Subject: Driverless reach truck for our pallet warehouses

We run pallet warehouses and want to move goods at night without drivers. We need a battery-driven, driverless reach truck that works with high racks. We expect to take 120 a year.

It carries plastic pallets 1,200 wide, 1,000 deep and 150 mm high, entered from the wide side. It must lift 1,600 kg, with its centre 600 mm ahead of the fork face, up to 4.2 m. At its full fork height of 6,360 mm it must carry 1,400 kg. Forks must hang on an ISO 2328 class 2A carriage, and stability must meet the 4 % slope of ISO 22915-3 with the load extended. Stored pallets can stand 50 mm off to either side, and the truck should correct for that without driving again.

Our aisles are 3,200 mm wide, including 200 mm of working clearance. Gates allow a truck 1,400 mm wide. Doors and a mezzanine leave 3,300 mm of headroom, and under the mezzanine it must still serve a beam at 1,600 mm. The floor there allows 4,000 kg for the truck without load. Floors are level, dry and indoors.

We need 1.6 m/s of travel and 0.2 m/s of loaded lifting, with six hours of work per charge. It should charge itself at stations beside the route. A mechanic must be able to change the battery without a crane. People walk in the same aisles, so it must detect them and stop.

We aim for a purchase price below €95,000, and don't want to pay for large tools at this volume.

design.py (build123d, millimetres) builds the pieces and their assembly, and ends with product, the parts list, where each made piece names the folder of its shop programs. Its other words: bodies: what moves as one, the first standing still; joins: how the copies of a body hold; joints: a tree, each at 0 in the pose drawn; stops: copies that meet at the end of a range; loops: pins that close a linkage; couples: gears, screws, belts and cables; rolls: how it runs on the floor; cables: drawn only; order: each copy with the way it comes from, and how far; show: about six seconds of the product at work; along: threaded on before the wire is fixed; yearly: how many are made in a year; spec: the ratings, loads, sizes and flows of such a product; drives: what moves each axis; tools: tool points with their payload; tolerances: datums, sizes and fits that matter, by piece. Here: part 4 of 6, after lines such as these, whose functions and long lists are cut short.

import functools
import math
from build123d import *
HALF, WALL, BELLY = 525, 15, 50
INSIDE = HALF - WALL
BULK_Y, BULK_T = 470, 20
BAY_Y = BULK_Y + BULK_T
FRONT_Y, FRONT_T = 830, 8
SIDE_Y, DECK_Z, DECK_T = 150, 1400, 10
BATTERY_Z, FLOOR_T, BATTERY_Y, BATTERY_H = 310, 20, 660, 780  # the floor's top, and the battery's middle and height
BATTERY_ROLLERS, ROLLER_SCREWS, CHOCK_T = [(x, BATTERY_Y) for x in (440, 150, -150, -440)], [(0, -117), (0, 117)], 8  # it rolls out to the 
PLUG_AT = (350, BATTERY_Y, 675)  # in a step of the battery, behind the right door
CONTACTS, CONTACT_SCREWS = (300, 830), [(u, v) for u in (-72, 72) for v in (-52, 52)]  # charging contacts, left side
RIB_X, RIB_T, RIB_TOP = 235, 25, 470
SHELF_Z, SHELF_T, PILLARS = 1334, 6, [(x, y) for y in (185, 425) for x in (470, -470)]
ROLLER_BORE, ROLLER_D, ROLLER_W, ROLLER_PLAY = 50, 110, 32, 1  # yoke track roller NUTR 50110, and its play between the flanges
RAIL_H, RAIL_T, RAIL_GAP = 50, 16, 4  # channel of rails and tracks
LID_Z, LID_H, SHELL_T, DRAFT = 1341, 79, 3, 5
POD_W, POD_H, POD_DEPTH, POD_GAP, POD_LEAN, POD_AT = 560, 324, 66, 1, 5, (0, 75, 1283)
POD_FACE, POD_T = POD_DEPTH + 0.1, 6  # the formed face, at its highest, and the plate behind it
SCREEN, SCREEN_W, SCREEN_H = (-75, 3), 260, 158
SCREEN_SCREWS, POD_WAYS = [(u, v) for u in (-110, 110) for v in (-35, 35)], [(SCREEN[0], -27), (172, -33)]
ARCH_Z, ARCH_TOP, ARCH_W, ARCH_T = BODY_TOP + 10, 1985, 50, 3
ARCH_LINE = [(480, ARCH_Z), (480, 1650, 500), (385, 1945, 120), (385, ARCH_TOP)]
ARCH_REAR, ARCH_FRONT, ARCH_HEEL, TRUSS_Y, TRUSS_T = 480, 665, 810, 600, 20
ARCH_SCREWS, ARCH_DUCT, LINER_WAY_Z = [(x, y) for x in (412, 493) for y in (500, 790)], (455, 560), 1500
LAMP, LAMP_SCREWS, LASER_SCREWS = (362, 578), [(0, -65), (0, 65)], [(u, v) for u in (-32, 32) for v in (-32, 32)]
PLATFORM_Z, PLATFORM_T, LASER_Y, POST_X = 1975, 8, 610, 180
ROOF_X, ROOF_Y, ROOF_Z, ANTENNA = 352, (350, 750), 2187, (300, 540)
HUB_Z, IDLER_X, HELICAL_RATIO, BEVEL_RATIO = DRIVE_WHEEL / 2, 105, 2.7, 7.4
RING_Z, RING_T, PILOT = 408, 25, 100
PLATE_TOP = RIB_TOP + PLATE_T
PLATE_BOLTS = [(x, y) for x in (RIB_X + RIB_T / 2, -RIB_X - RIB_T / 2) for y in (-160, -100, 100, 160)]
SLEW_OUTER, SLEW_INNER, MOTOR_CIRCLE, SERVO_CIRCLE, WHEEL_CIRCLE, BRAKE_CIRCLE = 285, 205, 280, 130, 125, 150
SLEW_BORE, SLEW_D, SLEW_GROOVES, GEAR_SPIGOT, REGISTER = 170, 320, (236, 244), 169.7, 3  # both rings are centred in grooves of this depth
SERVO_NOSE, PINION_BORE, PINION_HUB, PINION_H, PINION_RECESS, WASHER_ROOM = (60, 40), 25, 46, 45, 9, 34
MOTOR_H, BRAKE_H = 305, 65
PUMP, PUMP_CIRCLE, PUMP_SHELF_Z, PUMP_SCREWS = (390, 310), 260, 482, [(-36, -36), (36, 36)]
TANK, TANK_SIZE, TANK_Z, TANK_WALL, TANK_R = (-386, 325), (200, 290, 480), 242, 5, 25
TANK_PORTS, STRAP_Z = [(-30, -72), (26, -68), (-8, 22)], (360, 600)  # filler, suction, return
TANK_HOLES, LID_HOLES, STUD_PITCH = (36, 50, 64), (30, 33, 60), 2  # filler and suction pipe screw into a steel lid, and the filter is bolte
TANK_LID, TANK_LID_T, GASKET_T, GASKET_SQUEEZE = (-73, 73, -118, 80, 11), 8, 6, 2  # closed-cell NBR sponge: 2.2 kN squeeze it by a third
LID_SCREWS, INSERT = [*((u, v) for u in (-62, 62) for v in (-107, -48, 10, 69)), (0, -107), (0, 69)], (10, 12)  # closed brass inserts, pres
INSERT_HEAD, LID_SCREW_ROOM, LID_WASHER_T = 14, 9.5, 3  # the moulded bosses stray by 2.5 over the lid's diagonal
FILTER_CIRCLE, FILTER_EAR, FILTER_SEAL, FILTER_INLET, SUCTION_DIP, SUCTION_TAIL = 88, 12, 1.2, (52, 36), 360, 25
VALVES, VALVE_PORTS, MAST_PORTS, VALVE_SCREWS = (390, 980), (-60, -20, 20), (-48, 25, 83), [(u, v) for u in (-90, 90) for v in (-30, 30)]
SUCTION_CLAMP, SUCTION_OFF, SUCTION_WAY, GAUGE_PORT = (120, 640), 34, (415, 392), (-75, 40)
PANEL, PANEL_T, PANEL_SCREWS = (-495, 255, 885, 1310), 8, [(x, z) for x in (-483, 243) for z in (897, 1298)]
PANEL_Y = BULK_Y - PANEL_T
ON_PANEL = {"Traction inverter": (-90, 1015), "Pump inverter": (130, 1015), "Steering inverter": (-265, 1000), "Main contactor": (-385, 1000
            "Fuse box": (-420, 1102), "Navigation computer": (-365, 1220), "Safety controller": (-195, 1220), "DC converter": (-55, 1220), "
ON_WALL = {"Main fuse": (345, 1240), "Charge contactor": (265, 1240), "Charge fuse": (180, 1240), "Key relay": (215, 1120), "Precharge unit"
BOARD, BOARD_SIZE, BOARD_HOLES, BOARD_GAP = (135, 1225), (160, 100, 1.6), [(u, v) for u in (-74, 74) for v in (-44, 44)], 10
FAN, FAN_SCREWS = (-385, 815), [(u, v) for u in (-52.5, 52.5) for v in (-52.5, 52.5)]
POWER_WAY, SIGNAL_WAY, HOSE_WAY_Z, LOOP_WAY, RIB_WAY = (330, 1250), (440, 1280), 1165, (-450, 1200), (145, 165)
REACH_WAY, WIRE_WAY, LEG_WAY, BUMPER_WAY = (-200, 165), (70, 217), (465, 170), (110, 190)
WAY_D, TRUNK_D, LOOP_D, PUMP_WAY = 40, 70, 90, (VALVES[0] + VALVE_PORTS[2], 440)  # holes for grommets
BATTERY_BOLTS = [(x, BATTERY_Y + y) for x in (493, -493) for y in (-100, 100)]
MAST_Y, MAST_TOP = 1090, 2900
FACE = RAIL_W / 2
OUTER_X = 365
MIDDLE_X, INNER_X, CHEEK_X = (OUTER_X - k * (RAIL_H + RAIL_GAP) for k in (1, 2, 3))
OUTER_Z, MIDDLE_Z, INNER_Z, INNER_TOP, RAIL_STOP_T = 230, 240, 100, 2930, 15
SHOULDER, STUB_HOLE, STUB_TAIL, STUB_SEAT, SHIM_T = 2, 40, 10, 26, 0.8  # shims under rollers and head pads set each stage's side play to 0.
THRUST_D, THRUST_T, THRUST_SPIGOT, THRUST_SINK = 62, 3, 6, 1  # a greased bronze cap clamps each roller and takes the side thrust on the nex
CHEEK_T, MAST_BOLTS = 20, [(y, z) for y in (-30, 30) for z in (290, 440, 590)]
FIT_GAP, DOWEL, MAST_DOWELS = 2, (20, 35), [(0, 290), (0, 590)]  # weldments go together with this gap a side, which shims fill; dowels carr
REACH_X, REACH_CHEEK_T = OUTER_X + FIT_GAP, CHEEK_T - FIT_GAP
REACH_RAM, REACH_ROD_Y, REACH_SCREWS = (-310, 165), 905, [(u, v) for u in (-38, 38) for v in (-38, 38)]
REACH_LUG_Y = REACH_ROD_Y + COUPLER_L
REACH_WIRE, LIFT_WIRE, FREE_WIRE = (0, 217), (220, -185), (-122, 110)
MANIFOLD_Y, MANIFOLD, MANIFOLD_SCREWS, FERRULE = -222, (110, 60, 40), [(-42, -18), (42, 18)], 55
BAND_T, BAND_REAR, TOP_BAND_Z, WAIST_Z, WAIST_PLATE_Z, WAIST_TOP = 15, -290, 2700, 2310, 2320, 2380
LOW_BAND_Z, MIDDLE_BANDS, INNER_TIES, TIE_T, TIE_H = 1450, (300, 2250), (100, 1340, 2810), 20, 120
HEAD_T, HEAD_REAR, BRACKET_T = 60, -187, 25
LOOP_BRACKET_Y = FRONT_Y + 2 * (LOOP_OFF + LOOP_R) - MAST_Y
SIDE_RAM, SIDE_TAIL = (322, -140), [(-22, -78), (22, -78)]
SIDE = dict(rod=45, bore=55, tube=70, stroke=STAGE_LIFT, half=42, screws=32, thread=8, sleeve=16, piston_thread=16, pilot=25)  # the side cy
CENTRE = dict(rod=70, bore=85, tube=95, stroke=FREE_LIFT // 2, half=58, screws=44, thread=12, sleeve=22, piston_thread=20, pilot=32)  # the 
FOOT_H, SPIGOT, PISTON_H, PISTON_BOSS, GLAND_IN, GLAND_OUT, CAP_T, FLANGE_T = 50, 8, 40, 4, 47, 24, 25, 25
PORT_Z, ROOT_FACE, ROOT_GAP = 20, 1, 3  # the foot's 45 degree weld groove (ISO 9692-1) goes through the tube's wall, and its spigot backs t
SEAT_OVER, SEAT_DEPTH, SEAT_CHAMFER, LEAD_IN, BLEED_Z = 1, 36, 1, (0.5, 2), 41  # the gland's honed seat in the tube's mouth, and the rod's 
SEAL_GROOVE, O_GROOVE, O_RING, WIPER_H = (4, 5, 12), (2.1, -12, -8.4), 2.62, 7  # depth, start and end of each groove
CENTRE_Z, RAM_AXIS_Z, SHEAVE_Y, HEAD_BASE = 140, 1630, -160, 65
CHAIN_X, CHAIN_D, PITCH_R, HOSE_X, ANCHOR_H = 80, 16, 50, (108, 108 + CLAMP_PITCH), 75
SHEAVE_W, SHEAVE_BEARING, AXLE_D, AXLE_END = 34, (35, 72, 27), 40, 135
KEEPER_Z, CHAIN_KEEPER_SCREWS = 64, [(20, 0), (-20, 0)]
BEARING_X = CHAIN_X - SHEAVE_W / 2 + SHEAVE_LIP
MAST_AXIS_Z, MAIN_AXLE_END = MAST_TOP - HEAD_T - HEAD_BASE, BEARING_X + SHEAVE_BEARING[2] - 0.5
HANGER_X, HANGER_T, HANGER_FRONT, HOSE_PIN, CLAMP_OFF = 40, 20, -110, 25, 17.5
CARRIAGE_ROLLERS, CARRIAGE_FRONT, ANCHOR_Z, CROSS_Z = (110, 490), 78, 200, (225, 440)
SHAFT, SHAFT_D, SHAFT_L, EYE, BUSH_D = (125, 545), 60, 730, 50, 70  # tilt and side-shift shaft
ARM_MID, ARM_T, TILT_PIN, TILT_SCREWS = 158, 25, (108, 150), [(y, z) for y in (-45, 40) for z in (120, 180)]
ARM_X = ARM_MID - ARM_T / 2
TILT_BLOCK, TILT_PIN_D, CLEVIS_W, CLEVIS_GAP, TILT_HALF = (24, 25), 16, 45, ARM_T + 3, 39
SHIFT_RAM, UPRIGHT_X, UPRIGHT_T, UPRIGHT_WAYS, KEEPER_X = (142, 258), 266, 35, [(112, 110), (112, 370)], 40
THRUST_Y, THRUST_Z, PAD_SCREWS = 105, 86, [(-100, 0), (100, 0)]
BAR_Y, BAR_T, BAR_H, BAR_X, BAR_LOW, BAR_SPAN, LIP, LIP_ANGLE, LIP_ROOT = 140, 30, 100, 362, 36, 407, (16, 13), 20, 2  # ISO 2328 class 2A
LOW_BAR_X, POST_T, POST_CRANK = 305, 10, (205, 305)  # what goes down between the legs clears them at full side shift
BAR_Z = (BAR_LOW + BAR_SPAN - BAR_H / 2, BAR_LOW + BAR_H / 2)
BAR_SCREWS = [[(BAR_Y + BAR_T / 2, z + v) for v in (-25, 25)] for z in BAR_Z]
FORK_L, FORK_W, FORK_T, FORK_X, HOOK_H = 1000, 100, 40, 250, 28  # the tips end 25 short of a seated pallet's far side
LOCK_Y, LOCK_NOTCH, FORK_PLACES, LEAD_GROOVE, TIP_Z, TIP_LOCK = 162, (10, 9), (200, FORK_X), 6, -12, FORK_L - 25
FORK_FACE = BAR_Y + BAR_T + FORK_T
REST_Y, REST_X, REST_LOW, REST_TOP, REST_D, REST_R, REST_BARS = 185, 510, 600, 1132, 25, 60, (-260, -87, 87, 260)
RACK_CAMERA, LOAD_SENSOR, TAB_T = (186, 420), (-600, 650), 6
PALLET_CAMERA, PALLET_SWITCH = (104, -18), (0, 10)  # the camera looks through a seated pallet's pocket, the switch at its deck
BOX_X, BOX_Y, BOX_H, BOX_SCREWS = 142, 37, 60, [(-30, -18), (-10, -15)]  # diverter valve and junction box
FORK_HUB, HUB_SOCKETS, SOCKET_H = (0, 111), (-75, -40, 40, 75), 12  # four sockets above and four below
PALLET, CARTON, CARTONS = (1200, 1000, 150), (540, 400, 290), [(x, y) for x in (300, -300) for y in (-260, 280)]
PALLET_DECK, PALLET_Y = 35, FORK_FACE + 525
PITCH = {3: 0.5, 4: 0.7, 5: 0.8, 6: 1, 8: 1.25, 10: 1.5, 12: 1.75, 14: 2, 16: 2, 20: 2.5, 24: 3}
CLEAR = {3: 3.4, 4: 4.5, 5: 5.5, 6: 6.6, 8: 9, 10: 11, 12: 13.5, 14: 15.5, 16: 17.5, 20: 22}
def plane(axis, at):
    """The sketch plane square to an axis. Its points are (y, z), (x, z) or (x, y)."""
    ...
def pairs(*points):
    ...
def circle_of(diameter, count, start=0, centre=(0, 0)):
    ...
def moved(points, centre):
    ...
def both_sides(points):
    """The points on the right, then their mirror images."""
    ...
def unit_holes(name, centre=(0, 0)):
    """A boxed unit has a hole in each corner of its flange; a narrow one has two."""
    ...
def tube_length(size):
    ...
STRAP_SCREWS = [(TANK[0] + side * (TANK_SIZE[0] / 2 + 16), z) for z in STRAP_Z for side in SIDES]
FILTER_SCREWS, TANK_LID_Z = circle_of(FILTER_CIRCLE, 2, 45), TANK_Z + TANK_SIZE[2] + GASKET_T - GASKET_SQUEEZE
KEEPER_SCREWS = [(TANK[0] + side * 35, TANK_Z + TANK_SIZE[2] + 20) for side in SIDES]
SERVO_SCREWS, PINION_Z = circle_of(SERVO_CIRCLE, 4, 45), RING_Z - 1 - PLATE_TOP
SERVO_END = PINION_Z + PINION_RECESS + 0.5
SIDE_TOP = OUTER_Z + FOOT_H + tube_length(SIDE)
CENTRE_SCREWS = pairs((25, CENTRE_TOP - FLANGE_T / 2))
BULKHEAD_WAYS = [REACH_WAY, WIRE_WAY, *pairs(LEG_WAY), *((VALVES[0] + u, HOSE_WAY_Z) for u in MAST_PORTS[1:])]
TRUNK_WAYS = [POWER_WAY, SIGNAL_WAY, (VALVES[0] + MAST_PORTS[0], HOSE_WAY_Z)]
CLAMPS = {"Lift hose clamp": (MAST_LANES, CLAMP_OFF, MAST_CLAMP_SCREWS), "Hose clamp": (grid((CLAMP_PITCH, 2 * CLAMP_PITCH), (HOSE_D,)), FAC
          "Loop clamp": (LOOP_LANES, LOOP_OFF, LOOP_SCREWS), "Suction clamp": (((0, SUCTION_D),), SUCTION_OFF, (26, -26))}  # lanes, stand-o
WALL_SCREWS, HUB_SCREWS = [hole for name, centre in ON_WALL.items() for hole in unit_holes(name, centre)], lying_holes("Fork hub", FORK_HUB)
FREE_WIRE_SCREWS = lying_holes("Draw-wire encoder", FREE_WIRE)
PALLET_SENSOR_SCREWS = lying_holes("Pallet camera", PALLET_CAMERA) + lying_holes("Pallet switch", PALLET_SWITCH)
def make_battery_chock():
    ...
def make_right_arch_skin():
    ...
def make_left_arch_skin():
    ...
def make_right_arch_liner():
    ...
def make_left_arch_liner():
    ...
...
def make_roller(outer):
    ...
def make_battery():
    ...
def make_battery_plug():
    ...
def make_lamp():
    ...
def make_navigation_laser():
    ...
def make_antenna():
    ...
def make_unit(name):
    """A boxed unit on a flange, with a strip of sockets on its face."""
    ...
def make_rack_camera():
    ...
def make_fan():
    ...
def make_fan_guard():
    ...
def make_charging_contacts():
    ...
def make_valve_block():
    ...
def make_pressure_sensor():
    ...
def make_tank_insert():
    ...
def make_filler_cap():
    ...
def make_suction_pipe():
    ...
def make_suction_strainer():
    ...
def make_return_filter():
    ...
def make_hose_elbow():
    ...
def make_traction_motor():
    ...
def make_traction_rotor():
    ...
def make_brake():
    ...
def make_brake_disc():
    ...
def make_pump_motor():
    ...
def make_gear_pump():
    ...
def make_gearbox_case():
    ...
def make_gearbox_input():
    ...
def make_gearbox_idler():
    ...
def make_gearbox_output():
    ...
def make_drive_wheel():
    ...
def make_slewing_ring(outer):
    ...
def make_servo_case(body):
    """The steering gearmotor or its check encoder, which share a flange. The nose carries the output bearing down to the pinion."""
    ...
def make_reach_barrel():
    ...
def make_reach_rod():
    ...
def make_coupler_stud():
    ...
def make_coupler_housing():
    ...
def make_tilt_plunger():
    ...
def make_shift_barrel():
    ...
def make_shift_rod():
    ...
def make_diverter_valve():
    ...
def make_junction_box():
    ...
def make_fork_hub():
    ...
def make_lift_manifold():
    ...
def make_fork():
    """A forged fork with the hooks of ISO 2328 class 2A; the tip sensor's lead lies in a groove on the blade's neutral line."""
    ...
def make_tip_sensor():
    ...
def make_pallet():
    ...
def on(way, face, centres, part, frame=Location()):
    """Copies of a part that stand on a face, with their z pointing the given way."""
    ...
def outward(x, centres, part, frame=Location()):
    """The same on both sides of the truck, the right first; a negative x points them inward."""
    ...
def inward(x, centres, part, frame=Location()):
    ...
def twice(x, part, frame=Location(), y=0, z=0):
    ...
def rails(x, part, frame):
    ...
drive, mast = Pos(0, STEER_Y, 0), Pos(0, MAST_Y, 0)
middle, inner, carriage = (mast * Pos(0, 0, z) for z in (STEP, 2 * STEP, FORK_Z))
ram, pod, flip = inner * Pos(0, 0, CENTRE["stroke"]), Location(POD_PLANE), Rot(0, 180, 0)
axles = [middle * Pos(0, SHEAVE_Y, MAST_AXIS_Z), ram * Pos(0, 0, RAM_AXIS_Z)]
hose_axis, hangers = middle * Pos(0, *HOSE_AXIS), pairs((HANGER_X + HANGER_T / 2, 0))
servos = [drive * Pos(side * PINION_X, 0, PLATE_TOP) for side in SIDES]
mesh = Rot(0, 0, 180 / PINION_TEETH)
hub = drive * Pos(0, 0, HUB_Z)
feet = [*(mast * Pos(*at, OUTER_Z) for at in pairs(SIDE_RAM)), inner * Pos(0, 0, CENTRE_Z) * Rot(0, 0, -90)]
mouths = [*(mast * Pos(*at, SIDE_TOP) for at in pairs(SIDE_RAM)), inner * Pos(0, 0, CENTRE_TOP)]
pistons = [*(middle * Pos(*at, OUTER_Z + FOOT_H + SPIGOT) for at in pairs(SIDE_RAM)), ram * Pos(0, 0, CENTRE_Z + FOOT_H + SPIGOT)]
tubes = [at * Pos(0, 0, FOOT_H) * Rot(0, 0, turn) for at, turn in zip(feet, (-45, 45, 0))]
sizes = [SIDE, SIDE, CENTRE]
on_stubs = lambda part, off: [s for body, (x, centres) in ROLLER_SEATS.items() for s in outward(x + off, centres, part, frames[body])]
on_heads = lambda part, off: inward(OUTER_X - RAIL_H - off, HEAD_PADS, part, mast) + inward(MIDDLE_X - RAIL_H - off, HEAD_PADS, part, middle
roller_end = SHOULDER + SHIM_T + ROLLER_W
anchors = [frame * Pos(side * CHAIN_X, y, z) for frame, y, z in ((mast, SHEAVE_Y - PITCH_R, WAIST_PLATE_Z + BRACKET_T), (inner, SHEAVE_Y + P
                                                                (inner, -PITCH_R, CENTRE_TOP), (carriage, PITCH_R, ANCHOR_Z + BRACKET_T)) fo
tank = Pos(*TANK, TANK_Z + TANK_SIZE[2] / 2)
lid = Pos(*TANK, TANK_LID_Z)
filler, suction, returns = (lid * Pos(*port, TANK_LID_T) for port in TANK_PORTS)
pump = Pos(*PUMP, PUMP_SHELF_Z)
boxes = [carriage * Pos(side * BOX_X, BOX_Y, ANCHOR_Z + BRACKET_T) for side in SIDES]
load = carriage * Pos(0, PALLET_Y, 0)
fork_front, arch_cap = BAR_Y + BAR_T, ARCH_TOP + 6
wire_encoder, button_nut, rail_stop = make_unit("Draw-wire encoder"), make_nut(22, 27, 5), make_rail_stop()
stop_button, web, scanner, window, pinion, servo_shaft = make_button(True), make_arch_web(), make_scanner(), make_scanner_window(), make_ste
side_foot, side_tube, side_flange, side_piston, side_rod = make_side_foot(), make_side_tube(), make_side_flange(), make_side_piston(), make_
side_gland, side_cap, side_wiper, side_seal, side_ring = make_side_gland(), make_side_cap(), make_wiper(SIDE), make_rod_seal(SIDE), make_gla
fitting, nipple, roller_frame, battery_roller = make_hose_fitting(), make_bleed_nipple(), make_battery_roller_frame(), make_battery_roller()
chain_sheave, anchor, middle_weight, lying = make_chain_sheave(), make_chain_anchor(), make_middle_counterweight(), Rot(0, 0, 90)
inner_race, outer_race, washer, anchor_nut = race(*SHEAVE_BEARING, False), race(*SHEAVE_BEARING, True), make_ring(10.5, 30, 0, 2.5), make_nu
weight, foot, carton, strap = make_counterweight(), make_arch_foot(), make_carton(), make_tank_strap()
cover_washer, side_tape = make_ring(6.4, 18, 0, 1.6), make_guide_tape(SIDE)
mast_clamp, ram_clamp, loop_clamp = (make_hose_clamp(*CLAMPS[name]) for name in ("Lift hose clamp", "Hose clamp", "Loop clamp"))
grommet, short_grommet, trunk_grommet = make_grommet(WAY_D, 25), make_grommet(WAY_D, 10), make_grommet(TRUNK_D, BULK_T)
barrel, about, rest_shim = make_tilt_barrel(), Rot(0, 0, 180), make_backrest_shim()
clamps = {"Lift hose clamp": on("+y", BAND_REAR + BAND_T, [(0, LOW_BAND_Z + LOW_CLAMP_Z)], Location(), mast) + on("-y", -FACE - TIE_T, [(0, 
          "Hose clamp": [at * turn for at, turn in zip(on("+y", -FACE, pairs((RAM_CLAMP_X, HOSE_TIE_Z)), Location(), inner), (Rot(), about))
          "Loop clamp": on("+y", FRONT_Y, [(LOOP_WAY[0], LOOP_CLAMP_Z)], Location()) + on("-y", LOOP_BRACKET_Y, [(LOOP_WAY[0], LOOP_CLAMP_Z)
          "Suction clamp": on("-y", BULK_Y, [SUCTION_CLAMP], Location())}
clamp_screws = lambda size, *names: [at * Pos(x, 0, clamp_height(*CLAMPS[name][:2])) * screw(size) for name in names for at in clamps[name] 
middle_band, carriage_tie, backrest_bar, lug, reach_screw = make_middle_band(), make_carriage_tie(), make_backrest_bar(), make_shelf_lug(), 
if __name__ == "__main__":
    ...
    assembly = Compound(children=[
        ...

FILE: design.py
        *on("-x", -HALF, [CONTACTS], make_charging_contacts()),  # Charging contacts
        *on("-x", -HALF - 25, moved(CONTACT_SCREWS, CONTACTS), screw("Contact screw")),  # Contact screw

        *[Pos(0, 0, ARCH_Z - 5) * turn * foot for turn in (Rot(), flip)],  # Arch foot
        Location() * make_right_arch_skin(),  # Right arch skin-1
        Location() * make_left_arch_skin(),  # Left arch skin-1
        Location() * make_right_arch_liner(),  # Right arch liner-1
        Location() * make_left_arch_liner(),  # Left arch liner-1
        *[Pos(0, y, 0) * Rot(0, 0, turn) * web for turn in (0, 180) for y in (ARCH_REAR + 4, ARCH_FRONT - 4)],  # Arch web
        *on("+z", ARCH_TOP, pairs(LAMP), make_arch_cap()),  # Arch cap
        Pos(0, TRUSS_Y, 0) * make_arch_truss(),  # Arch truss-1
        Pos(0, 0, PLATFORM_Z) * make_laser_platform(),  # Laser platform-1
        *twice(POST_X, make_roof_post(), y=TRUSS_Y),  # Roof post
        Location() * make_roof(),  # Roof-1
        *twice(ROOF_X + ARCH_T / 2, make_roof_cheek()),  # Roof cheek

        *on("+z", ARCH_Z, both_sides(ARCH_SCREWS), screw("Arch screw")),  # Arch screw
        *on("+z", arch_cap, pairs(LAMP), make_lamp()),  # Signal lamp
        *[s for at in pairs(LAMP) for s in on("+z", arch_cap + 24, moved(LAMP_SCREWS, at), screw("Lamp screw"))],  # Lamp screw
        Pos(0, LASER_Y, PLATFORM_Z + PLATFORM_T) * make_navigation_laser(),  # Navigation laser-1
        *on("+z", ROOF_Z, pairs(ANTENNA), make_antenna()),  # Antenna
        *on("-z", ROOF_Z - ARCH_T, pairs(ANTENNA), make_nut(6, 10, 5.2)),  # Antenna nut

        drive * make_drive_plate(),  # Drive plate-1
        *on("+z", PLATE_TOP, PLATE_BOLTS, screw("Drive plate bolt"), drive),  # Drive plate bolt
        drive * make_slewing_ring(True),  # Slewing bearing outer ring-1
        drive * make_slewing_ring(False),  # Slewing bearing inner ring-1
        *on("+z", PLATE_TOP, circle_of(SLEW_OUTER, 8, 22.5), screw("Slewing bolt"), drive),  # Slewing bolt
        drive * Pos(0, 0, RING_Z) * make_ring_gear(),  # Ring gear-1
        *on("+z", RIB_TOP - 15, circle_of(SLEW_INNER, 8, 22.5), screw("Ring gear bolt"), drive),  # Ring gear bolt
        drive * make_gearbox_case(),  # Gearbox case-1
        drive * make_gearbox_input(),  # Gearbox input-1
        drive * Pos(IDLER_X, 0, 0) * make_gearbox_idler(),  # Gearbox idler-1
        *on("+x", 0, [(0, 0)], make_gearbox_output(), hub),  # Gearbox output
        *on("+x", 0, [(0, 0)], make_drive_wheel(), hub),  # Drive wheel
        *on("-x", 0, circle_of(WHEEL_CIRCLE, 5), screw("Wheel bolt"), hub),  # Wheel bolt
        drive * Pos(0, 0, PLATE_TOP) * make_traction_motor(),  # Traction motor-1
        drive * Pos(0, 0, PLATE_TOP) * make_traction_rotor(),  # Traction rotor-1
        *on("+z", PLATE_TOP + 15, circle_of(MOTOR_CIRCLE, 4, 45), screw("Motor bolt"), drive),  # Motor bolt
        drive * Pos(0, 0, PLATE_TOP + MOTOR_H) * make_brake(),  # Brake-1
        drive * Pos(0, 0, PLATE_TOP + MOTOR_H) * make_brake_disc(),  # Brake disc-1
        *on("+z", PLATE_TOP + MOTOR_H + BRAKE_H, circle_of(BRAKE_CIRCLE, 3), screw("Brake screw"), drive),  # Brake screw
        servos[0] * make_servo_case([(50, 0), (50, 110), (55, 110), (55, 270), (48, 275), (48, 310)]),  # Steering gearmotor-1
        servos[0] * mesh * servo_shaft,  # Steering shaft-1
        servos[1] * make_servo_case([(38, 0), (38, 70), (34, 74)]),  # Steering encoder-1
        servos[1] * mesh * servo_shaft,  # Encoder shaft-1
        *[at * mesh * Pos(0, 0, PINION_Z) * pinion for at in servos],  # Steering pinion
        *[s for at in servos for s in on("-z", PINION_Z + PINION_RECESS, [(0, 0)], washer, at)],  # Pinion washer
        *[s for at in servos for s in on("-z", PINION_Z + PINION_RECESS - 2.5, [(0, 0)], screw("Pinion screw"), at)],  # Pinion screw
        *[s for at in servos for s in on("+z", 10, SERVO_SCREWS, screw("Servo screw"), at)],  # Servo screw

        pump * make_pump_motor(),  # Pump motor-1
        pump * make_gear_pump(),  # Gear pump-1
        *on("-z", -12, PUMP_SCREWS, screw("Pump screw"), pump) + on("+z", 14, circle_of(PUMP_CIRCLE, 4, 45), screw("Pump screw"), pump),  # Pump screw
        tank * make_oil_tank(),  # Oil tank-1
        *on("+z", TANK_SIZE[2] / 2, LID_SCREWS, make_tank_insert(), tank),  # Tank insert
        lid * make_tank_gasket(),  # Tank gasket-1
        lid * make_tank_lid(),  # Tank lid-1
        *on("+z", TANK_LID_T, LID_SCREWS, make_ring(6.4, 17, 0, LID_WASHER_T), lid),  # Lid washer
        *on("+z", TANK_LID_T + LID_WASHER_T, LID_SCREWS, screw("Lid screw"), lid),  # Lid screw
        filler * make_filler_cap(),  # Filler cap-1
        suction * make_suction_pipe(),  # Suction pipe-1
        suction * Pos(0, 0, -SUCTION_DIP) * make_suction_strainer(),  # Suction strainer-1
        returns * make_ring(59, 72, 0, 1.5),  # Filter gasket-1
        returns * Pos(0, 0, FILTER_SEAL) * make_return_filter(),  # Return filter-1
        *on("+z", FILTER_SEAL + FILTER_EAR, FILTER_SCREWS, screw("Filter screw"), returns),  # Filter screw
        *[Pos(*TANK, z) * strap for z in STRAP_Z],  # Tank strap
        Location() * make_tank_keeper(),  # Tank keeper-1
        *on("-y", BULK_Y - 2, STRAP_SCREWS + KEEPER_SCREWS, screw("Strap screw")),  # Strap screw
        *on("-y", BULK_Y, [VALVES], make_valve_block()),  # Valve block
        *on("-y", BULK_Y - 70, moved(VALVE_SCREWS, VALVES), screw("Valve screw")),  # Valve screw
        Pos(VALVES[0] + GAUGE_PORT[0], BULK_Y - GAUGE_PORT[1], VALVES[1] + 40) * make_pressure_sensor(),  # Load pressure sensor-1
        clamps["Suction clamp"][0] * make_hose_clamp(*CLAMPS["Suction clamp"]),  # Suction clamp-1
        *on("-y", BULK_Y, [FAN], make_fan()),  # Cooling fan
        *on("-y", BULK_Y - 25, [FAN], make_fan_guard()),  # Fan guard
        *on("-y", BULK_Y - 27, moved(FAN_SCREWS, FAN), screw("Fan screw")),  # Fan screw
        *on("+z", BATTERY_Z, BATTERY_ROLLERS, roller_frame),  # Battery roller frame
        *on("+z", BATTERY_Z, BATTERY_ROLLERS, battery_roller),  # Battery roller
        *[s for at in BATTERY_ROLLERS for s in on("+z", BATTERY_Z + 3, moved(ROLLER_SCREWS, at), screw("Roller screw"))],  # Roller screw
        Pos(0, 0, BATTERY_Z + CHOCK_T) * make_battery(),  # Battery-1
        Pos(0, 0, BATTERY_Z + CHOCK_T) * Pos(PLUG_AT) * make_battery_plug(),  # Battery plug-1
        *twice(BATTERY_BOLTS[0][0], make_battery_chock(), y=BATTERY_Y, z=BATTERY_Z),  # Battery chock
        *on("+z", BATTERY_Z + CHOCK_T + 10, BATTERY_BOLTS, screw("Battery bolt")),  # Battery bolt
        Pos(0, PANEL_Y, 0) * make_electrical_panel(),  # Electrical panel-1
        *on("-y", PANEL_Y, PANEL_SCREWS, screw("Panel screw")),  # Panel screw
        *on("-y", PANEL_Y, [ON_PANEL["Traction inverter"]], make_unit("Traction inverter")),  # Traction inverter
        *on("-y", PANEL_Y, [ON_PANEL["Pump inverter"]], make_unit("Pump inverter")),  # Pump inverter
        *on("-y", PANEL_Y, [ON_PANEL["Steering inverter"]], make_unit("Steering inverter")),  # Steering inverter
        *on("-y", PANEL_Y, [ON_PANEL["Main contactor"]], make_unit("Main contactor")),  # Main contactor
        *on("-y", PANEL_Y, [ON_PANEL["Line contactor"]], make_unit("Line contactor")),  # Line contactor
        *on("+x", -INSIDE, [ON_WALL["Main fuse"]], make_unit("Main fuse")),  # Main fuse
        *on("+x", -INSIDE, [ON_WALL["Charge fuse"]], make_unit("Charge fuse")),  # Charge fuse
        *on("+x", -INSIDE, [ON_WALL["Charge contactor"]], make_unit("Charge contactor")),  # Charge contactor
        *on("+x", -INSIDE, [ON_WALL["Precharge unit"]], make_unit("Precharge unit")),  # Precharge unit
        *on("+x", -INSIDE, [ON_WALL["Key relay"]], make_unit("Key relay")),  # Key relay
        *on("+x", -INSIDE, [ON_WALL["Horn"]], make_unit("Horn")),  # Horn
        *on("-y", PANEL_Y, [ON_PANEL["Fuse box"]], make_unit("Fuse box")),  # Fuse box
        *on("-y", PANEL_Y, [ON_PANEL["Navigation computer"]], make_unit("Navigation computer")),  # Navigation computer
        *on("-y", PANEL_Y, [ON_PANEL["Safety controller"]], make_unit("Safety controller")),  # Safety controller
        *on("-y", PANEL_Y, [ON_PANEL["DC converter"]], make_unit("DC converter")),  # DC converter
        *on("-y", PANEL_Y, [ON_PANEL["Safety relay"]], make_unit("Safety relay")),  # Safety relay
        *[s for name, at in ON_PANEL.items() for s in on("-y", PANEL_Y - 5, unit_holes(name, at), screw("Unit screw"))]
        + on("-z", -POD_T, moved(SCREEN_SCREWS, SCREEN), screw("Unit screw"), pod) + on("+y", BAY_Y + 5, unit_holes("Draw-wire encoder", REACH_WIRE), screw("Unit screw"))
        + on("+z", OUTER_Z + 5, unit_holes("Draw-wire encoder", LIFT_WIRE), screw("Unit screw"), mast) + on("+y", 5 - FACE, FREE_WIRE_SCREWS, screw("Unit screw"), inner)
        + on("-y", THRUST_Y - 5, unit_holes("Inclinometer", (0, THRUST_Z)), screw("Unit screw"), carriage)
        + on("+y", fork_front + 5, PALLET_SENSOR_SCREWS, screw("Unit screw"), carriage)
        + on("+x", BAR_X + POST_T + 5, unit_holes("Rack camera", RACK_CAMERA), screw("Unit screw"), carriage)
        + on("+y", REST_Y - REST_D / 2 + 5, unit_holes("Load sensor", LOAD_SENSOR), screw("Unit screw"), carriage)
        + on("+y", fork_front + 5, HUB_SCREWS, screw("Unit screw"), carriage) + on("+x", 5 - INSIDE, WALL_SCREWS, screw("Unit screw")),  # Unit screw
        *on("-y", PANEL_Y, moved(BOARD_HOLES, BOARD), make_pillar(3, BOARD_GAP, 6)),  # Board pillar
        *on("-y", PANEL_Y - BOARD_GAP, [BOARD], make_valve_driver_board()),  # Valve driver board
        *on("-y", PANEL_Y - BOARD_GAP - BOARD_SIZE[2], moved(BOARD_HOLES, BOARD), screw("Board screw")),  # Board screw
        *on("+y", BAY_Y, [REACH_WIRE], wire_encoder) + on("+z", OUTER_Z, [LIFT_WIRE], wire_encoder, mast)
        + [inner * Pos(FREE_WIRE[0], -FACE, FREE_WIRE[1]) * Rot(-90, 0, 90) * wire_encoder],  # Draw-wire encoder
        *on("+y", BAY_Y, BULKHEAD_WAYS, grommet) + on("-x", -RIB_X - RIB_T, [RIB_WAY], grommet) + on("+z", PUMP_SHELF_Z, [PUMP_WAY], grommet) + on("-y", 0, [BUMPER_WAY], grommet),  # Grommet
        *on("-z", DECK_Z, pairs(ARCH_DUCT), short_grommet) + inward(ARCH_LINE[0][0] - ARCH_W, [(ARCH_DUCT[1], LINER_WAY_Z)], short_grommet) + on("+z", 0, POD_WAYS[1:], short_grommet, pod),  # Short grommet
        *on("-y", BULK_Y, TRUNK_WAYS, trunk_grommet) + on("-x", RIB_X, [SUCTION_WAY], trunk_grommet),  # Trunk grommet
        *on("+y", FRONT_Y, [LOOP_WAY], make_grommet(LOOP_D, 10)),  # Loop grommet

        Pos(REACH_RAM[0], 0, REACH_RAM[1]) * make_reach_barrel(),  # Reach cylinder-1
        Pos(REACH_RAM[0], 0, REACH_RAM[1]) * make_reach_rod(),  # Reach rod-1
        *on("+y", REACH_ROD_Y, [REACH_RAM], make_coupler_stud()),  # Coupler stud
        *on("+y", REACH_ROD_Y, [REACH_RAM], make_coupler_housing()),  # Coupler housing
        *on("+y", BAY_Y + 20, moved(REACH_SCREWS, REACH_RAM), screw("Reach flange bolt")),  # Reach flange bolt
        *on("+y", REACH_LUG_Y + BRACKET_T, [REACH_RAM], reach_screw) + on("-z", OUTER_Z - BRACKET_T, pairs(SIDE_RAM), reach_screw, mast),  # Rod bolt
        *twice(REACH_X + REACH_CHEEK_T / 2, make_reach_cheek(), mast),  # Reach cheek
        mast * Pos(0, 0, OUTER_Z) * make_reach_plate(),  # Reach plate-1
        mast * Pos(0, MANIFOLD_Y, OUTER_Z) * make_lift_manifold(),  # Lift manifold-1
        *on("+z", OUTER_Z + MANIFOLD[2], moved(MANIFOLD_SCREWS, (0, MANIFOLD_Y)), screw("Manifold screw"), mast),  # Manifold screw
        Pos(0, REACH_LUG_Y, 0) * make_reach_lug(),  # Reach lug-1
        *on_stubs(make_roller_stub(), 0),  # Roller stub
        *on_stubs(make_ring(ROLLER_BORE + 0.2, 62, 0, SHIM_T), SHOULDER),  # Roller shim
        *on_stubs(make_roller(False), SHOULDER + SHIM_T),  # Track roller inner ring
        *on_stubs(make_roller(True), SHOULDER + SHIM_T),  # Track roller
        *on_stubs(make_thrust_cap(), roller_end),  # Thrust cap
        *on_stubs(screw("Thrust cap screw"), roller_end + THRUST_T - THRUST_SINK),  # Thrust cap screw
        *on_heads(make_pad_shim(), 0),  # Pad shim
        *on_heads(make_head_pad(), SHIM_T),  # Head pad
        *twice(OUTER_X + FIT_GAP / 2, make_mast_shim(), mast),  # Mast shim
        *outward(REACH_X + REACH_CHEEK_T, MAST_BOLTS, screw("Mast bolt"), mast),  # Mast bolt
        *outward(REACH_X + REACH_CHEEK_T, MAST_DOWELS, make_pin(DOWEL[0] + 0.02, -DOWEL[1], 0), mast),  # Mast dowel
        *rails(OUTER_X, make_outer_rail(), mast),  # Outer rail
        mast * make_top_band(),  # Top band-1
        mast * Pos(0, 0, MAST_TOP) * make_top_flange(),  # Top flange-1
        mast * make_waist_band(),  # Waist band-1
        *twice(OUTER_X + BAND_T / 2, make_band_post(), mast),  # Band post
        mast * Pos(0, 0, LOW_BAND_Z) * make_low_band(),  # Low band-1
        mast * Pos(0, LOOP_BRACKET_Y, 0) * make_loop_bracket(),  # Loop bracket-1
        mast * Pos(0, 0, WAIST_PLATE_Z) * make_outer_anchor_plate(),  # Outer anchor plate-1
        *rails(MIDDLE_X, make_middle_rail(), middle),  # Middle rail
        *[middle * Pos(0, 0, z) * middle_band for z in MIDDLE_BANDS],  # Middle band
        middle * Pos(0, 0, MAST_TOP) * make_middle_head(),  # Middle head-1
        *on("+z", MAST_TOP, pairs(SIDE_RAM), screw("Head bolt"), middle),  # Head bolt
        *twice(HANGER_X + HANGER_T / 2, make_sheave_hanger(), middle),  # Sheave hanger
        *rails(INNER_X, make_inner_rail(), inner),  # Inner rail
        *twice(MIDDLE_X - RAIL_H / 2, rail_stop, middle, z=MAST_TOP) + twice(INNER_X - RAIL_H / 2, rail_stop, inner, z=INNER_TOP),  # Rail stop
        inner * make_inner_foot_tie(),  # Inner foot tie-1
        inner * make_inner_middle_tie(),  # Inner middle tie-1
        inner * make_inner_top_tie(),  # Inner top tie-1
        inner * make_hose_tie(),  # Hose tie-1
        *[at * ram_clamp for at in clamps["Hose clamp"]],  # Hose clamp
        *[at * mast_clamp for at in clamps["Lift hose clamp"]],  # Lift hose clamp
        *[at * loop_clamp for at in clamps["Loop clamp"]],  # Loop clamp
        *clamp_screws("Clamp screw", "Lift hose clamp", "Hose clamp"),  # Clamp screw
        *clamp_screws("Long clamp screw", "Loop clamp", "Suction clamp"),  # Long clamp screw
        inner * Pos(0, 0, INNER_Z + TIE_H) * make_inner_anchor_plate(),  # Inner anchor plate-1
        inner * make_cylinder_shelf(),  # Cylinder shelf-1
        *on("-z", INNER_Z, [(0, 0)], screw("Shelf bolt"), inner),  # Shelf bolt
        *on("-y", -FACE - TIE_T, CENTRE_SCREWS, screw("Tie screw"), inner),  # Tie screw

        *[at * side_foot for at in feet[:2]],  # Side foot
        *[at * side_tube for at in tubes[:2]],  # Side tube
        *[at * side_flange for at in mouths[:2]],  # Side flange
        *[at * side_gland for at in mouths[:2]],  # Side gland
        *[at * side_wiper for at in mouths[:2]],  # Side wiper
        *[at * side_seal for at in mouths[:2]],  # Side rod seal
        *[at * side_ring for at in mouths[:2]],  # Side gland ring
        *[at * side_tape for at in pistons[:2]],  # Side guide tape
        *[at * Pos(0, 0, GLAND_OUT) * side_cap for at in mouths[:2]],  # Side cap
        *[at * side_piston for at in pistons[:2]],  # Side piston
        *[at * Pos(0, 0, PISTON_H + PISTON_BOSS) * side_rod for at in pistons[:2]],  # Side rod
        *[s for at in mouths[:2] for s in on("+z", 0, SIDE_TAIL, screw("Flange screw"), at)],  # Flange screw
        *[s for at in mouths[:2] for s in on("-z", -FLANGE_T, SIDE_TAIL, make_ring(10.5, 25, 0, SIDE_TOP - FLANGE_T - WAIST_PLATE_Z - BRACKET_T), at)],  # Flange shim
        feet[2] * make_centre_foot(),  # Centre foot-1
        tubes[2] * make_centre_tube(),  # Centre tube-1
        mouths[2] * make_centre_flange(),  # Centre flange-1
        mouths[2] * make_centre_gland(),  # Centre gland-1
        mouths[2] * make_wiper(CENTRE),  # Centre wiper-1
        mouths[2] * make_rod_seal(CENTRE),  # Centre rod seal-1
        mouths[2] * make_gland_ring(CENTRE),  # Centre gland ring-1
        pistons[2] * make_guide_tape(CENTRE),  # Centre guide tape-1
        mouths[2] * Pos(0, 0, GLAND_OUT) * make_centre_cap(),  # Centre cap-1
        pistons[2] * make_centre_piston(),  # Centre piston-1
        pistons[2] * Pos(0, 0, PISTON_H + PISTON_BOSS) * make_centre_rod(),  # Centre rod-1
        *[s for at, size in zip(tubes, sizes) for s in on("-y", -size["tube"] / 2, [(0, tube_length(size) - BLEED_Z)], nipple, at)],  # Bleed nipple
        *[s for at in pistons[:2] for s in on("-z", piston_seat(SIDE), [(0, 0)], screw("Piston screw"), at)],  # Piston screw
        *on("-z", piston_seat(CENTRE), [(0, 0)], screw("Centre piston screw"), pistons[2]),  # Centre piston screw
        *[s for at in mouths[:2] for s in on("+z", 0, cap_screws(SIDE), make_ring(CLEAR[SIDE["thread"]], SIDE["sleeve"], 0, GLAND_OUT), at)],  # Gland sleeve
        *on("+z", 0, cap_screws(CENTRE), make_ring(CLEAR[CENTRE["thread"]], CENTRE["sleeve"], 0, GLAND_OUT), mouths[2]),  # Centre gland sleeve
        *[s for at in mouths[:2] for s in on("+z", GLAND_OUT + CAP_T, cap_screws(SIDE), screw("Gland screw"), at)],  # Gland screw
        *on("+z", GLAND_OUT + CAP_T, cap_screws(CENTRE), screw("Centre gland screw"), mouths[2]),  # Centre gland screw
        *[s for at in feet[:2] for s in on("-y", -SIDE["tube"] / 2, [(0, PORT_Z)], fitting, at)],  # Rupture valve
        *on("-y", -CENTRE["tube"] / 2, [(0, PORT_Z)], make_hose_elbow(), feet[2]),  # Elbow rupture valve
        axles[1] * Pos(0, 0, 25 - HEAD_BASE) * make_pin(20, -50, 0),  # Head stud-1
        axles[1] * make_sheave_head(),  # Sheave head-1
        axles[1] * Pos(0, 0, KEEPER_Z) * make_chain_keeper(),  # Chain keeper-1
        *on("+z", KEEPER_Z + 8, CHAIN_KEEPER_SCREWS, screw("Keeper screw"), axles[1]),  # Keeper screw
        *on("+y", AXLE_D / 2 + 16, hangers, screw("Axle set screw"), axles[0]) + on("-y", -HOSE_PIN / 2 - 16, hangers, screw("Axle set screw"), hose_axis)
        + on("-y", -AXLE_D / 2 - 16, [(0, 0)], screw("Axle set screw"), axles[1]),  # Axle set screw
        *on("+x", 0, [(0, 0)], make_main_sheave_axle(), axles[0]),  # Main sheave axle
        *on("+x", 0, [(0, 0)], make_sheave_axle(), axles[1]),  # Sheave axle
        *[s for at in axles for s in outward(CHAIN_X - SHEAVE_W / 2, [(0, 0)], chain_sheave, at)],  # Chain sheave
        *[s for at in axles for s in outward(BEARING_X, [(0, 0)], inner_race, at)],  # Sheave bearing inner ring
        *[s for at in axles for s in outward(BEARING_X, [(0, 0)], outer_race, at)],  # Sheave bearing outer ring
        *on("+x", 0, [(0, 0)], make_main_hose_sheave(), hose_axis),  # Main hose sheave
        *on("+x", 0, [(0, 0)], make_pin(HOSE_PIN - 0.02, -HANGER_X - HANGER_T, HANGER_X + HANGER_T), hose_axis),  # Hose sheave pin
        *outward(0, [(0, 0)], make_hose_sheave(), axles[1]),  # Hose sheave
        *outward(MAIN_AXLE_END + 0.5, [(0, 0)], make_ring(10.5, 45, 0, 4), axles[0]),  # End washer
        *outward(AXLE_END, [(0, 0)], washer, axles[1]),  # Axle washer
        *[s for at, x in zip(axles, (MAIN_AXLE_END + 4.5, AXLE_END + 2.5)) for s in outward(x, [(0, 0)], screw("Axle screw"), at)],  # Axle screw
        *[at * anchor for at in anchors],  # Chain anchor
        *[at * Pos(0, 0, -BRACKET_T - 14.8) * anchor_nut for at in anchors] + [at * anchor_nut for at in anchors],  # Anchor nut

        *twice(CHEEK_X - CHEEK_T / 2, make_carriage_cheek(), carriage),  # Carriage cheek
        carriage * Pos(0, 0, ANCHOR_Z) * make_carriage_anchor_plate(),  # Carriage anchor plate-1
        *[carriage * Pos(0, 0, z) * carriage_tie for z in CROSS_Z],  # Carriage tie
        *outward(CHEEK_X - CHEEK_T, [SHAFT], make_tilt_bush(), carriage),  # Tilt bush
        *[carriage * Pos(0, 0, TILT_PIN[1]) * turn * Pos(ARM_MID, 0, -TILT_PIN[1]) * barrel for turn in (Rot(), flip)],  # Tilt cylinder
        *twice(ARM_MID, make_tilt_plunger(), carriage),  # Tilt plunger
        *outward(ARM_MID - CLEVIS_W / 2, [TILT_PIN], make_pin(TILT_PIN_D, 0, CLEVIS_W), carriage),  # Tilt pin
        *twice(ARM_MID, make_tilt_block(), carriage, *TILT_PIN),  # Tilt block
        *inward(CHEEK_X - CHEEK_T - 41, TILT_SCREWS, screw("Tilt cylinder screw"), carriage),  # Tilt cylinder screw
        boxes[0] * make_diverter_valve(),  # Diverter valve-1
        boxes[1] * make_junction_box(),  # Junction box-1
        *on("+z", ANCHOR_Z + BRACKET_T + BOX_H, both_sides(moved(BOX_SCREWS, (BOX_X, BOX_Y))), screw("Box screw"), carriage),  # Box screw
        carriage * Pos(0, *SHAFT) * make_tilt_shaft(),  # Tilt shaft-1
        *twice(ARM_MID, make_tilt_arm(), carriage),  # Tilt arm
        *on("+z", SHAFT[1] + EYE, pairs((ARM_MID, SHAFT[0])), screw("Shaft set screw"), carriage),  # Shaft set screw
        carriage * Pos(0, 0, THRUST_Z) * make_thrust_bar(),  # Thrust bar-1
        *on("+y", BAR_Y - 10, [(0, THRUST_Z)], make_slide_pad(), carriage),  # Slide pad
        *on("+y", BAR_Y - 1.03, moved(PAD_SCREWS, (0, THRUST_Z)), screw("Pad screw"), carriage),  # Pad screw
        *on("-y", THRUST_Y, [(0, THRUST_Z)], make_unit("Inclinometer"), carriage),  # Inclinometer
        carriage * Pos(0, *SHIFT_RAM) * make_shift_barrel(),  # Shift cylinder-1
        carriage * Pos(0, *SHIFT_RAM) * make_shift_rod(),  # Shift rod-1
        *outward(ARM_X + ARM_T, moved([(0, -27), (0, 27)], SHIFT_RAM), screw("Shift cylinder screw"), carriage),  # Shift cylinder screw
        *twice(UPRIGHT_X + UPRIGHT_T / 2, make_fork_upright(), carriage),  # Fork upright
        *outward(UPRIGHT_X, [SHAFT], make_ring(SHAFT_D + 0.28, BUSH_D + 0.08, 0, UPRIGHT_T), carriage),  # Shift bush
        carriage * Pos(0, BAR_Y, BAR_Z[0]) * make_fork_bar(),  # Fork bar-1

        carriage * Pos(0, BAR_Y, BAR_Z[1]) * flip * make_lower_fork_bar(),  # Lower fork bar-1
        *twice(KEEPER_X, make_frame_keeper(), carriage),  # Frame keeper
        carriage * Pos(0, fork_front, 0) * make_camera_plate(),  # Camera plate-1
        *on("+y", fork_front, [PALLET_CAMERA], lying * make_unit("Pallet camera"), carriage),  # Pallet camera
        *on("+y", fork_front, [PALLET_SWITCH], lying * make_unit("Pallet switch"), carriage),  # Pallet switch
        *on("+y", fork_front, [FORK_HUB], lying * make_fork_hub(), carriage),  # Fork hub
        *twice(FORK_X, make_fork(), carriage, FORK_FACE),  # Fork
        *on("+z", BAR_LOW + BAR_SPAN + HOOK_H, pairs((FORK_X, LOCK_Y)), screw("Fork lock screw"), carriage),  # Fork lock screw
        *on("+y", FORK_FACE + FORK_L, pairs((FORK_X, TIP_Z)), make_tip_sensor(), carriage),  # Fork tip sensor
        *on("-z", 2 * TIP_Z, pairs((FORK_X, FORK_FACE + TIP_LOCK)), screw("Sensor set screw"), carriage),  # Sensor set screw
        carriage * make_right_backrest_post(),  # Right backrest post-1
        carriage * make_left_backrest_post(),  # Left backrest post-1
        carriage * Pos(0, REST_Y, 0) * make_backrest_hoop(),  # Backrest hoop-1
        carriage * Pos(0, REST_Y, REST_LOW) * make_backrest_rail(),  # Backrest rail-1
        *[carriage * Pos(x, REST_Y, 0) * backrest_bar for x in REST_BARS],  # Backrest bar
        carriage * Pos(0, REST_Y + 20, 0) * make_backrest_panel(),  # Backrest panel-1
        *[s for x, z in zip((BAR_X, LOW_BAR_X), BAR_Z) for s in outward(x, [(BAR_Y + BAR_T / 2, z)], rest_shim, carriage)],  # Backrest shim
        *outward(BAR_X + POST_T, BAR_SCREWS[0], screw("Backrest screw"), carriage) + outward(LOW_BAR_X + POST_T, BAR_SCREWS[1], screw("Backrest screw"), carriage),  # Backrest screw
        carriage * Pos(0, REST_Y - REST_D / 2, 0) * make_sensor_tab(),  # Sensor tab-1
        *on("+x", BAR_X + POST_T, [RACK_CAMERA], make_rack_camera(), carriage),  # Rack camera
        *on("+y", REST_Y - REST_D / 2, [LOAD_SENSOR], make_unit("Load sensor"), carriage),  # Load sensor
        load * make_pallet(),  # Pallet-1
        *[load * Pos(*at, PALLET_DECK + layer * CARTON[2]) * carton for layer in (0, 1) for at in CARTONS],  # Carton
    ])


# ---------------------------------------------------------------- pieces
S355, S235, DC01, BLACK, YELLOW = "structural steel S355", "mild steel S235", "steel DC01", "#1e1f24 paint", "#f0bb16 paint"
MADE = [
    (S355, BLACK, "Bulkhead, Skirt, Right side plate, Left side plate, Battery floor, Front wall, Deck, Drive rib, Pump shelf, Tank shelf, Right leg, Left leg, Right track, Left track, "
                  "Drive plate, Reach cheek, Reach plate, Reach lug, Outer rail, Middle rail, Inner rail, Top band, Top flange, Waist band, Band post, Low band, Outer anchor plate, "
                  "Middle band, Middle head, Inner foot tie, Inner middle tie, Inner top tie, Hose tie, Inner anchor plate, Cylinder shelf, Side foot, Side tube, Side flange, Centre foot, "
                  "Centre tube, Centre flange, Carriage cheek, Carriage anchor plate, Carriage tie, Tilt arm, Thrust bar, Fork upright, Fork bar, Lower fork bar, "
                  "Frame keeper, Right backrest post, Left backrest post, Roller stub, Sheave hanger, Rail stop, Loop bracket, Stop plate"),
    (S235, BLACK, "Counterweight, Middle counterweight, Right counterweight, Left counterweight, "
                  "Belly plate, Cover post, Shelf lug, Sill, Right nose, Left nose, Bumper ledge, Bumper sole, Bumper fascia, Bumper lip, Top shelf, Console plate, Arch foot, "
                  "Right arch skin, Left arch skin, Right arch liner, Left arch liner, Arch web, Arch cap, Arch truss, Laser platform, Roof post, Roof, Roof cheek, Camera plate, "
                  "Backrest hoop, Backrest rail, Backrest bar, Backrest panel, Sensor tab"),
    (DC01, YELLOW, "Rear cover"), (DC01, BLACK, "Battery door"), (DC01, "zinc steel", "Tank strap, Tank keeper, Mast shim, Backrest shim, Pad shim"),
    (S235, "zinc steel", "Tank lid"), ("foam", "black rubber", "Tank gasket"),
    (S355, "zinc steel", "Side cap, Centre cap, Axle spacer, Anti-tip pad, Battery chock, Chain keeper"),
    ("steel C45", "blackened steel", "Load hub, Ring gear, Steering pinion, Sheave head, Chain sheave"),
    ("alloy steel 42CrMo4", "blackened steel", "Load axle, Sheave axle, Main sheave axle"), ("wear steel 450 HB", "steel", "Wear strip"),
    ("hardened shaft steel", "chrome", "Side rod, Centre rod, Tilt shaft"), ("steel C45", "steel", "Side piston, Centre piston"),
    ("phosphor bronze", "bronze", "Side gland, Centre gland, Tilt bush, Tilt block, Thrust cap"), ("acetal (POM)", "black plastic", "Hose sheave, Main hose sheave, Slide pad, Head pad"),
    ("ABS", "#1b1c20 plastic", "Top cover, Console"), ("HDPE", "white plastic", "Oil tank"), ("aluminium 5052-H32", "aluminium", "Electrical panel"), ("FR4", "green plastic", "Valve driver board")]


def threads(male, d, axis, start, end, centres=((0, 0),), pitch=None):
    at = lambda centre, place: tuple(plane(axis, place).from_local_coords((*centre, 0)))
    return [{"male": male, "d": d, "pitch": pitch or PITCH[d], "from": at(centre, start), "to": at(centre, end)} for centre in centres]


def bought(what, finish, grams, threads=None, material=None):
    return {"bought": what, "finish": finish, "grams": grams, **({"threads": threads} if threads else {}), **({"material": material} if material else {})}


def pillar(d, length, stud):
    return bought(f"hexagon spacer M{d} x {length}, male and female", "zinc steel", round(d * d * length / 55), threads(True, d, "z", 0, -stud) + threads(False, d, "z", length, length - 2 * d), "steel")


GEARBOX = "helical-bevel drive gearbox 20:1, 1500 N m, in a nodular iron case, oil filled, with taper bearings, lip seals and a crowned tooth coupling in its input"
TRACTION = "AC traction motor 48 V 6.5 kW, 31 N m at 2000 rpm, 75 N m peak, with two independent 64-pulse encoders"
BRAKE = "spring-applied brake 80 N m, 24 V 60 W"
SERVO = "steering servo gearmotor 48 V 750 W, 2.4 N m at 3000 rpm, with encoder and 40:1 planetary reducer, 85 N m at its shaft, on a long output bearing for 6 kN at the pinion"
ENCODER = "absolute encoder, multi-turn, CAN, with bearing flange"
SLEWING = "four-point slewing bearing 170 x 320 x 43, sealed, with centring diameters"
SCANNER = "safety laser scanner 24 V 5 W, 5 m field"
SCREEN_UNIT = "touchscreen panel 10 inch, 24 V 12 W"
REACH_UNIT = "hydraulic cylinder, double acting, bore 50, rod 32, stroke 600, 175 bar"
COUPLER_UNIT = "self-aligning piston rod coupler M16, 32 x 65, floats 1.5 mm and 1 degree each way, 80 kN at yield, fitted with thread lock"
TILT_UNIT = "hydraulic block cylinder, double acting, bore 40, stroke 41, 175 bar, with clevis"
SHIFT_UNIT = "hydraulic through-rod cylinder, bore 40, rod 20, stroke 120, 175 bar, with position encoder"
WHEEL_UNIT, SHEAVE_UNIT = "double-row taper roller wheel bearing 40 x 80 x 56, sealed", "double-row ball bearing 3207-2RS, 35 x 72 x 27"
TRACK_ROLLER = "yoke track roller bearing NUTR 50110, 50 x 110 x 32, sealed, two rows of cylindrical rollers"
LATCH_UNIT, HINGE_UNIT = "snap-in flush paddle latch 62 x 116 with a sprung slam bolt", "screw-on hinge 90 x 50, offset 3, with a stop at 120 degrees"
GREY, DARK = "grey paint", "black plastic"
BUTTON_THREAD = threads(True, 22, "z", 0, -12, pitch=1.5)
SHAFT_THREAD = threads(False, 10, "z", SERVO_END, SERVO_END + 22)
ROLLER_UNIT = "drop-in battery roller 40 x 200 in its frame, 300 kg"
BOUGHT = {
    **{name: {"bought": size} for name, size in SCREWS.items()},
    "Anchor nut": {"bought": "ISO4032 M16"}, "Head stud": {"bought": "ROD M20x50"}, "Antenna nut": {"bought": "ISO4032 M6"}, "Door nut": {"bought": "ISO4032 M6"},
    "Tilt pin": bought("hardened dowel pin ISO 8734 16 x 45", "steel", 70, material="hardened steel"),
    **{f"{kind} {name}": bought(what, finish, round(grams * size["rod"]), material=material) for kind, size in (("Side", SIDE), ("Centre", CENTRE)) for name, what, finish, grams, material in (
        ("rod seal", f"polyurethane rod U-ring {size['rod']} x {size['rod'] + 8} x 6.3, 400 bar", "blue rubber", 0.1, "TPU"),
        ("wiper", f"rod wiper {size['rod']} x {size['rod'] + 8} x {WIPER_H}", "blue rubber", 0.12, "rubber NBR"),
        ("gland ring", f"O-ring {size['bore'] - 4} x {O_RING}, 90 Shore", "black rubber", 0.03, "rubber NBR"))},
    "Gland sleeve": bought("spacer sleeve 9 x 16 x 24", "zinc steel", 26, material="steel"), "Centre gland sleeve": bought("spacer sleeve 13.5 x 22 x 24", "zinc steel", 45, material="steel"),
    "Bleed nipple": bought("bleed nipple with taper stud M8 x 1", "zinc steel", 6, threads(True, 8, "z", 0, -4.5, pitch=1)),
    "Hose sheave pin": bought("parallel pin ISO 2338 25 x 120", "steel", 460, material="steel"),
    "Side guide tape": {**bought("piston guide tape 9.7 x 1.5, cut for bore 55", "brown plastic", 7, material="PTFE"), "flexible": True},
    "Centre guide tape": {**bought("piston guide tape 9.7 x 1.5, cut for bore 85", "brown plastic", 11, material="PTFE"), "flexible": True},
    "Flange shim": bought("shim washers 10.5 x 25, stacked to suit, 5 nominal", "zinc steel", 16, material="steel"),
    **{name: bought(f"push-in grommet for a {d} hole, {length} long", "black rubber", grams, material="rubber NBR")
       for name, d, length, grams in (("Grommet", WAY_D, 25, 17), ("Short grommet", WAY_D, 10, 9), ("Trunk grommet", TRUNK_D, BULK_T, 26), ("Loop grommet", LOOP_D, 10, 21))},
    "Door handle": bought(LATCH_UNIT, "chrome", 60, material="ABS"), "Latch bolt": bought(LATCH_UNIT, "zinc steel", 70),
    "Hinge frame leaf": bought(HINGE_UNIT, BLACK, 100), "Hinge door leaf": bought(HINGE_UNIT, BLACK, 60),
    **{name: bought(f"hose clamp {' + '.join(str(d) for _, d in CLAMPS[name][0])}, in two halves", DARK, grams, material="PA6")
       for name, grams in (("Hose clamp", 40), ("Lift hose clamp", 90), ("Loop clamp", 180), ("Suction clamp", 100))},
    **{name: bought("ISO 7093 large washer 10.5 x 30 x 2.5", "zinc steel", 12, material="steel") for name in ("Axle washer", "Pinion washer")},
    "End washer": bought("shaft end washer 10.5 x 45 x 4", "zinc steel", 47, material="steel"),
    "Cover washer": bought("ISO 7093 large washer 6.4 x 18 x 1.6", "blackened steel", 3), "Lid washer": bought("DIN 7349 heavy washer 6.4 x 17 x 3", "zinc steel", 5, material="steel"),
    "Shift bush": bought("bronze bush 60 x 70 x 35, graphite plugged", "bronze", 300, material="phosphor bronze"),
    "Cover pillar": pillar(6, LID_Z + LID_H - SHELL_T - SHELF_Z - SHELF_T, 15), "Console pillar": pillar(6, POD_GAP + POD_DEPTH - SHELL_T, 8), "Board pillar": pillar(3, BOARD_GAP, 6),
    "Load tyre": bought("polyurethane tread 230 x 100 x 165, bonded to the hub", "#8a6a1e plastic", 2400),
    "Drive wheel": bought("polyurethane drive wheel 343 x 136 on an iron rim", "#b5622d plastic", 24000),
    "Wheel bearing cone": bought(WHEEL_UNIT, "steel", 600), "Wheel bearing cup": bought(WHEEL_UNIT, "steel", 650),
    "Sheave bearing inner ring": bought(SHEAVE_UNIT, "steel", 200), "Sheave bearing outer ring": bought(SHEAVE_UNIT, "steel", 250),
    "Track roller": bought(TRACK_ROLLER, "steel", 1450), "Track roller inner ring": bought(TRACK_ROLLER, "steel", 260),
    "Roller shim": bought("shim rings DIN 988 50 x 62, stacked to suit, 0.8 nominal", "steel", 7, material="steel"),
    "Mast dowel": bought("hardened pull dowel ISO 8735 20 m6 x 35", "steel", 80, material="hardened steel"),
    "Slewing bearing outer ring": bought(SLEWING, "steel", 8500, threads(False, 10, "z", RIB_TOP + REGISTER, RIB_TOP - 25, circle_of(SLEW_OUTER, 8, 22.5))),
    "Slewing bearing inner ring": bought(SLEWING, "steel", 5800),
    "Gearbox case": bought(GEARBOX, GREY, 34000, threads(False, 10, "z", RING_Z, RING_Z - 14, circle_of(SLEW_INNER, 8, 22.5)), "ductile iron"),
    "Gearbox input": bought(GEARBOX, "steel", 1200), "Gearbox idler": bought(GEARBOX, "steel", 3800),
    "Gearbox output": bought(GEARBOX, "steel", 7500, threads(False, 12, "z", 20, 40, circle_of(WHEEL_CIRCLE, 5))),
    "Traction motor": bought(TRACTION, "black paint", 36000, threads(False, 6, "z", MOTOR_H, MOTOR_H - 14, circle_of(BRAKE_CIRCLE, 3))), "Traction rotor": bought(TRACTION, "steel", 19000),
    "Brake": bought(BRAKE, "zinc steel", 7500), "Brake disc": bought(BRAKE, "steel", 600),
    "Steering gearmotor": bought(SERVO, "aluminium", 8500), "Steering shaft": bought(SERVO, "steel", 750, SHAFT_THREAD),
    "Steering encoder": bought(ENCODER, "aluminium", 800), "Encoder shaft": bought(ENCODER, "steel", 750, SHAFT_THREAD),
    "Pump motor": bought("AC pump motor 48 V 8.6 kW, 2200 rpm, with encoder", "black paint", 52000, threads(False, 10, "z", 0, 18, PUMP_SCREWS)),
    "Gear pump": bought("hydraulic gear pump 13 cm3, 27 l/min, 210 bar, for VG32 oil", "aluminium", 3500),
    "Valve block": bought("hydraulic valve block 24 V: lift and lowering seat valves, compensated proportional lowering valve, 4/3 reach valve with balance valves, 4/3 auxiliary valve, "
                          "compensated three-way proportional flow regulator 0.2 to 4 l/min for the auxiliary section, relief 175 bar",
                          "aluminium", 7600, threads(False, 14, "y", 40, 26, [GAUGE_PORT], 1.5)),
    "Load pressure sensor": bought("pressure transducer 250 bar, two channels, PL d, stud M14 x 1.5", "stainless steel", 120, threads(True, 14, "z", 0, -12, pitch=1.5)),
    "Lift manifold": bought("hydraulic manifold with lowering speed limiter and four hose ends, 15L and 12L", "zinc steel", 2200),
    "Diverter valve": bought("6/2 solenoid diverter valve 24 V 20 W, its tilt ports doubled, with a seat-tight counterbalance cartridge (210 bar, pilot 3 to 1) "
                             "at those of the piston side, and eight hose ends 6L", "zinc steel", 1550),
    "Filler cap": bought("filler and breather M30 x 2 with its seal ring", DARK, 60, threads(True, LID_HOLES[0], "z", 0, -14, pitch=STUD_PITCH), "PA6"),
    "Suction pipe": bought("suction pipe DN25 with hose tail, stud M33 x 2 with its seal ring (ISO 9974)", "zinc steel", 850,
                           threads(True, LID_HOLES[1], "z", 0, -14, pitch=STUD_PITCH) + threads(True, 30, "z", 20 - SUCTION_DIP, -SUCTION_DIP, pitch=1.5)),
    "Suction strainer": bought("suction strainer 46 x 110, 125 micron, 40 l/min", "zinc steel", 150, threads(False, 30, "z", 15, -5, pitch=1.5)),
    "Return filter": bought("tank-top return filter 40 l/min, 25 micron, with bypass, bowl 58, two-bolt flange and outlet tube", "aluminium", 600),
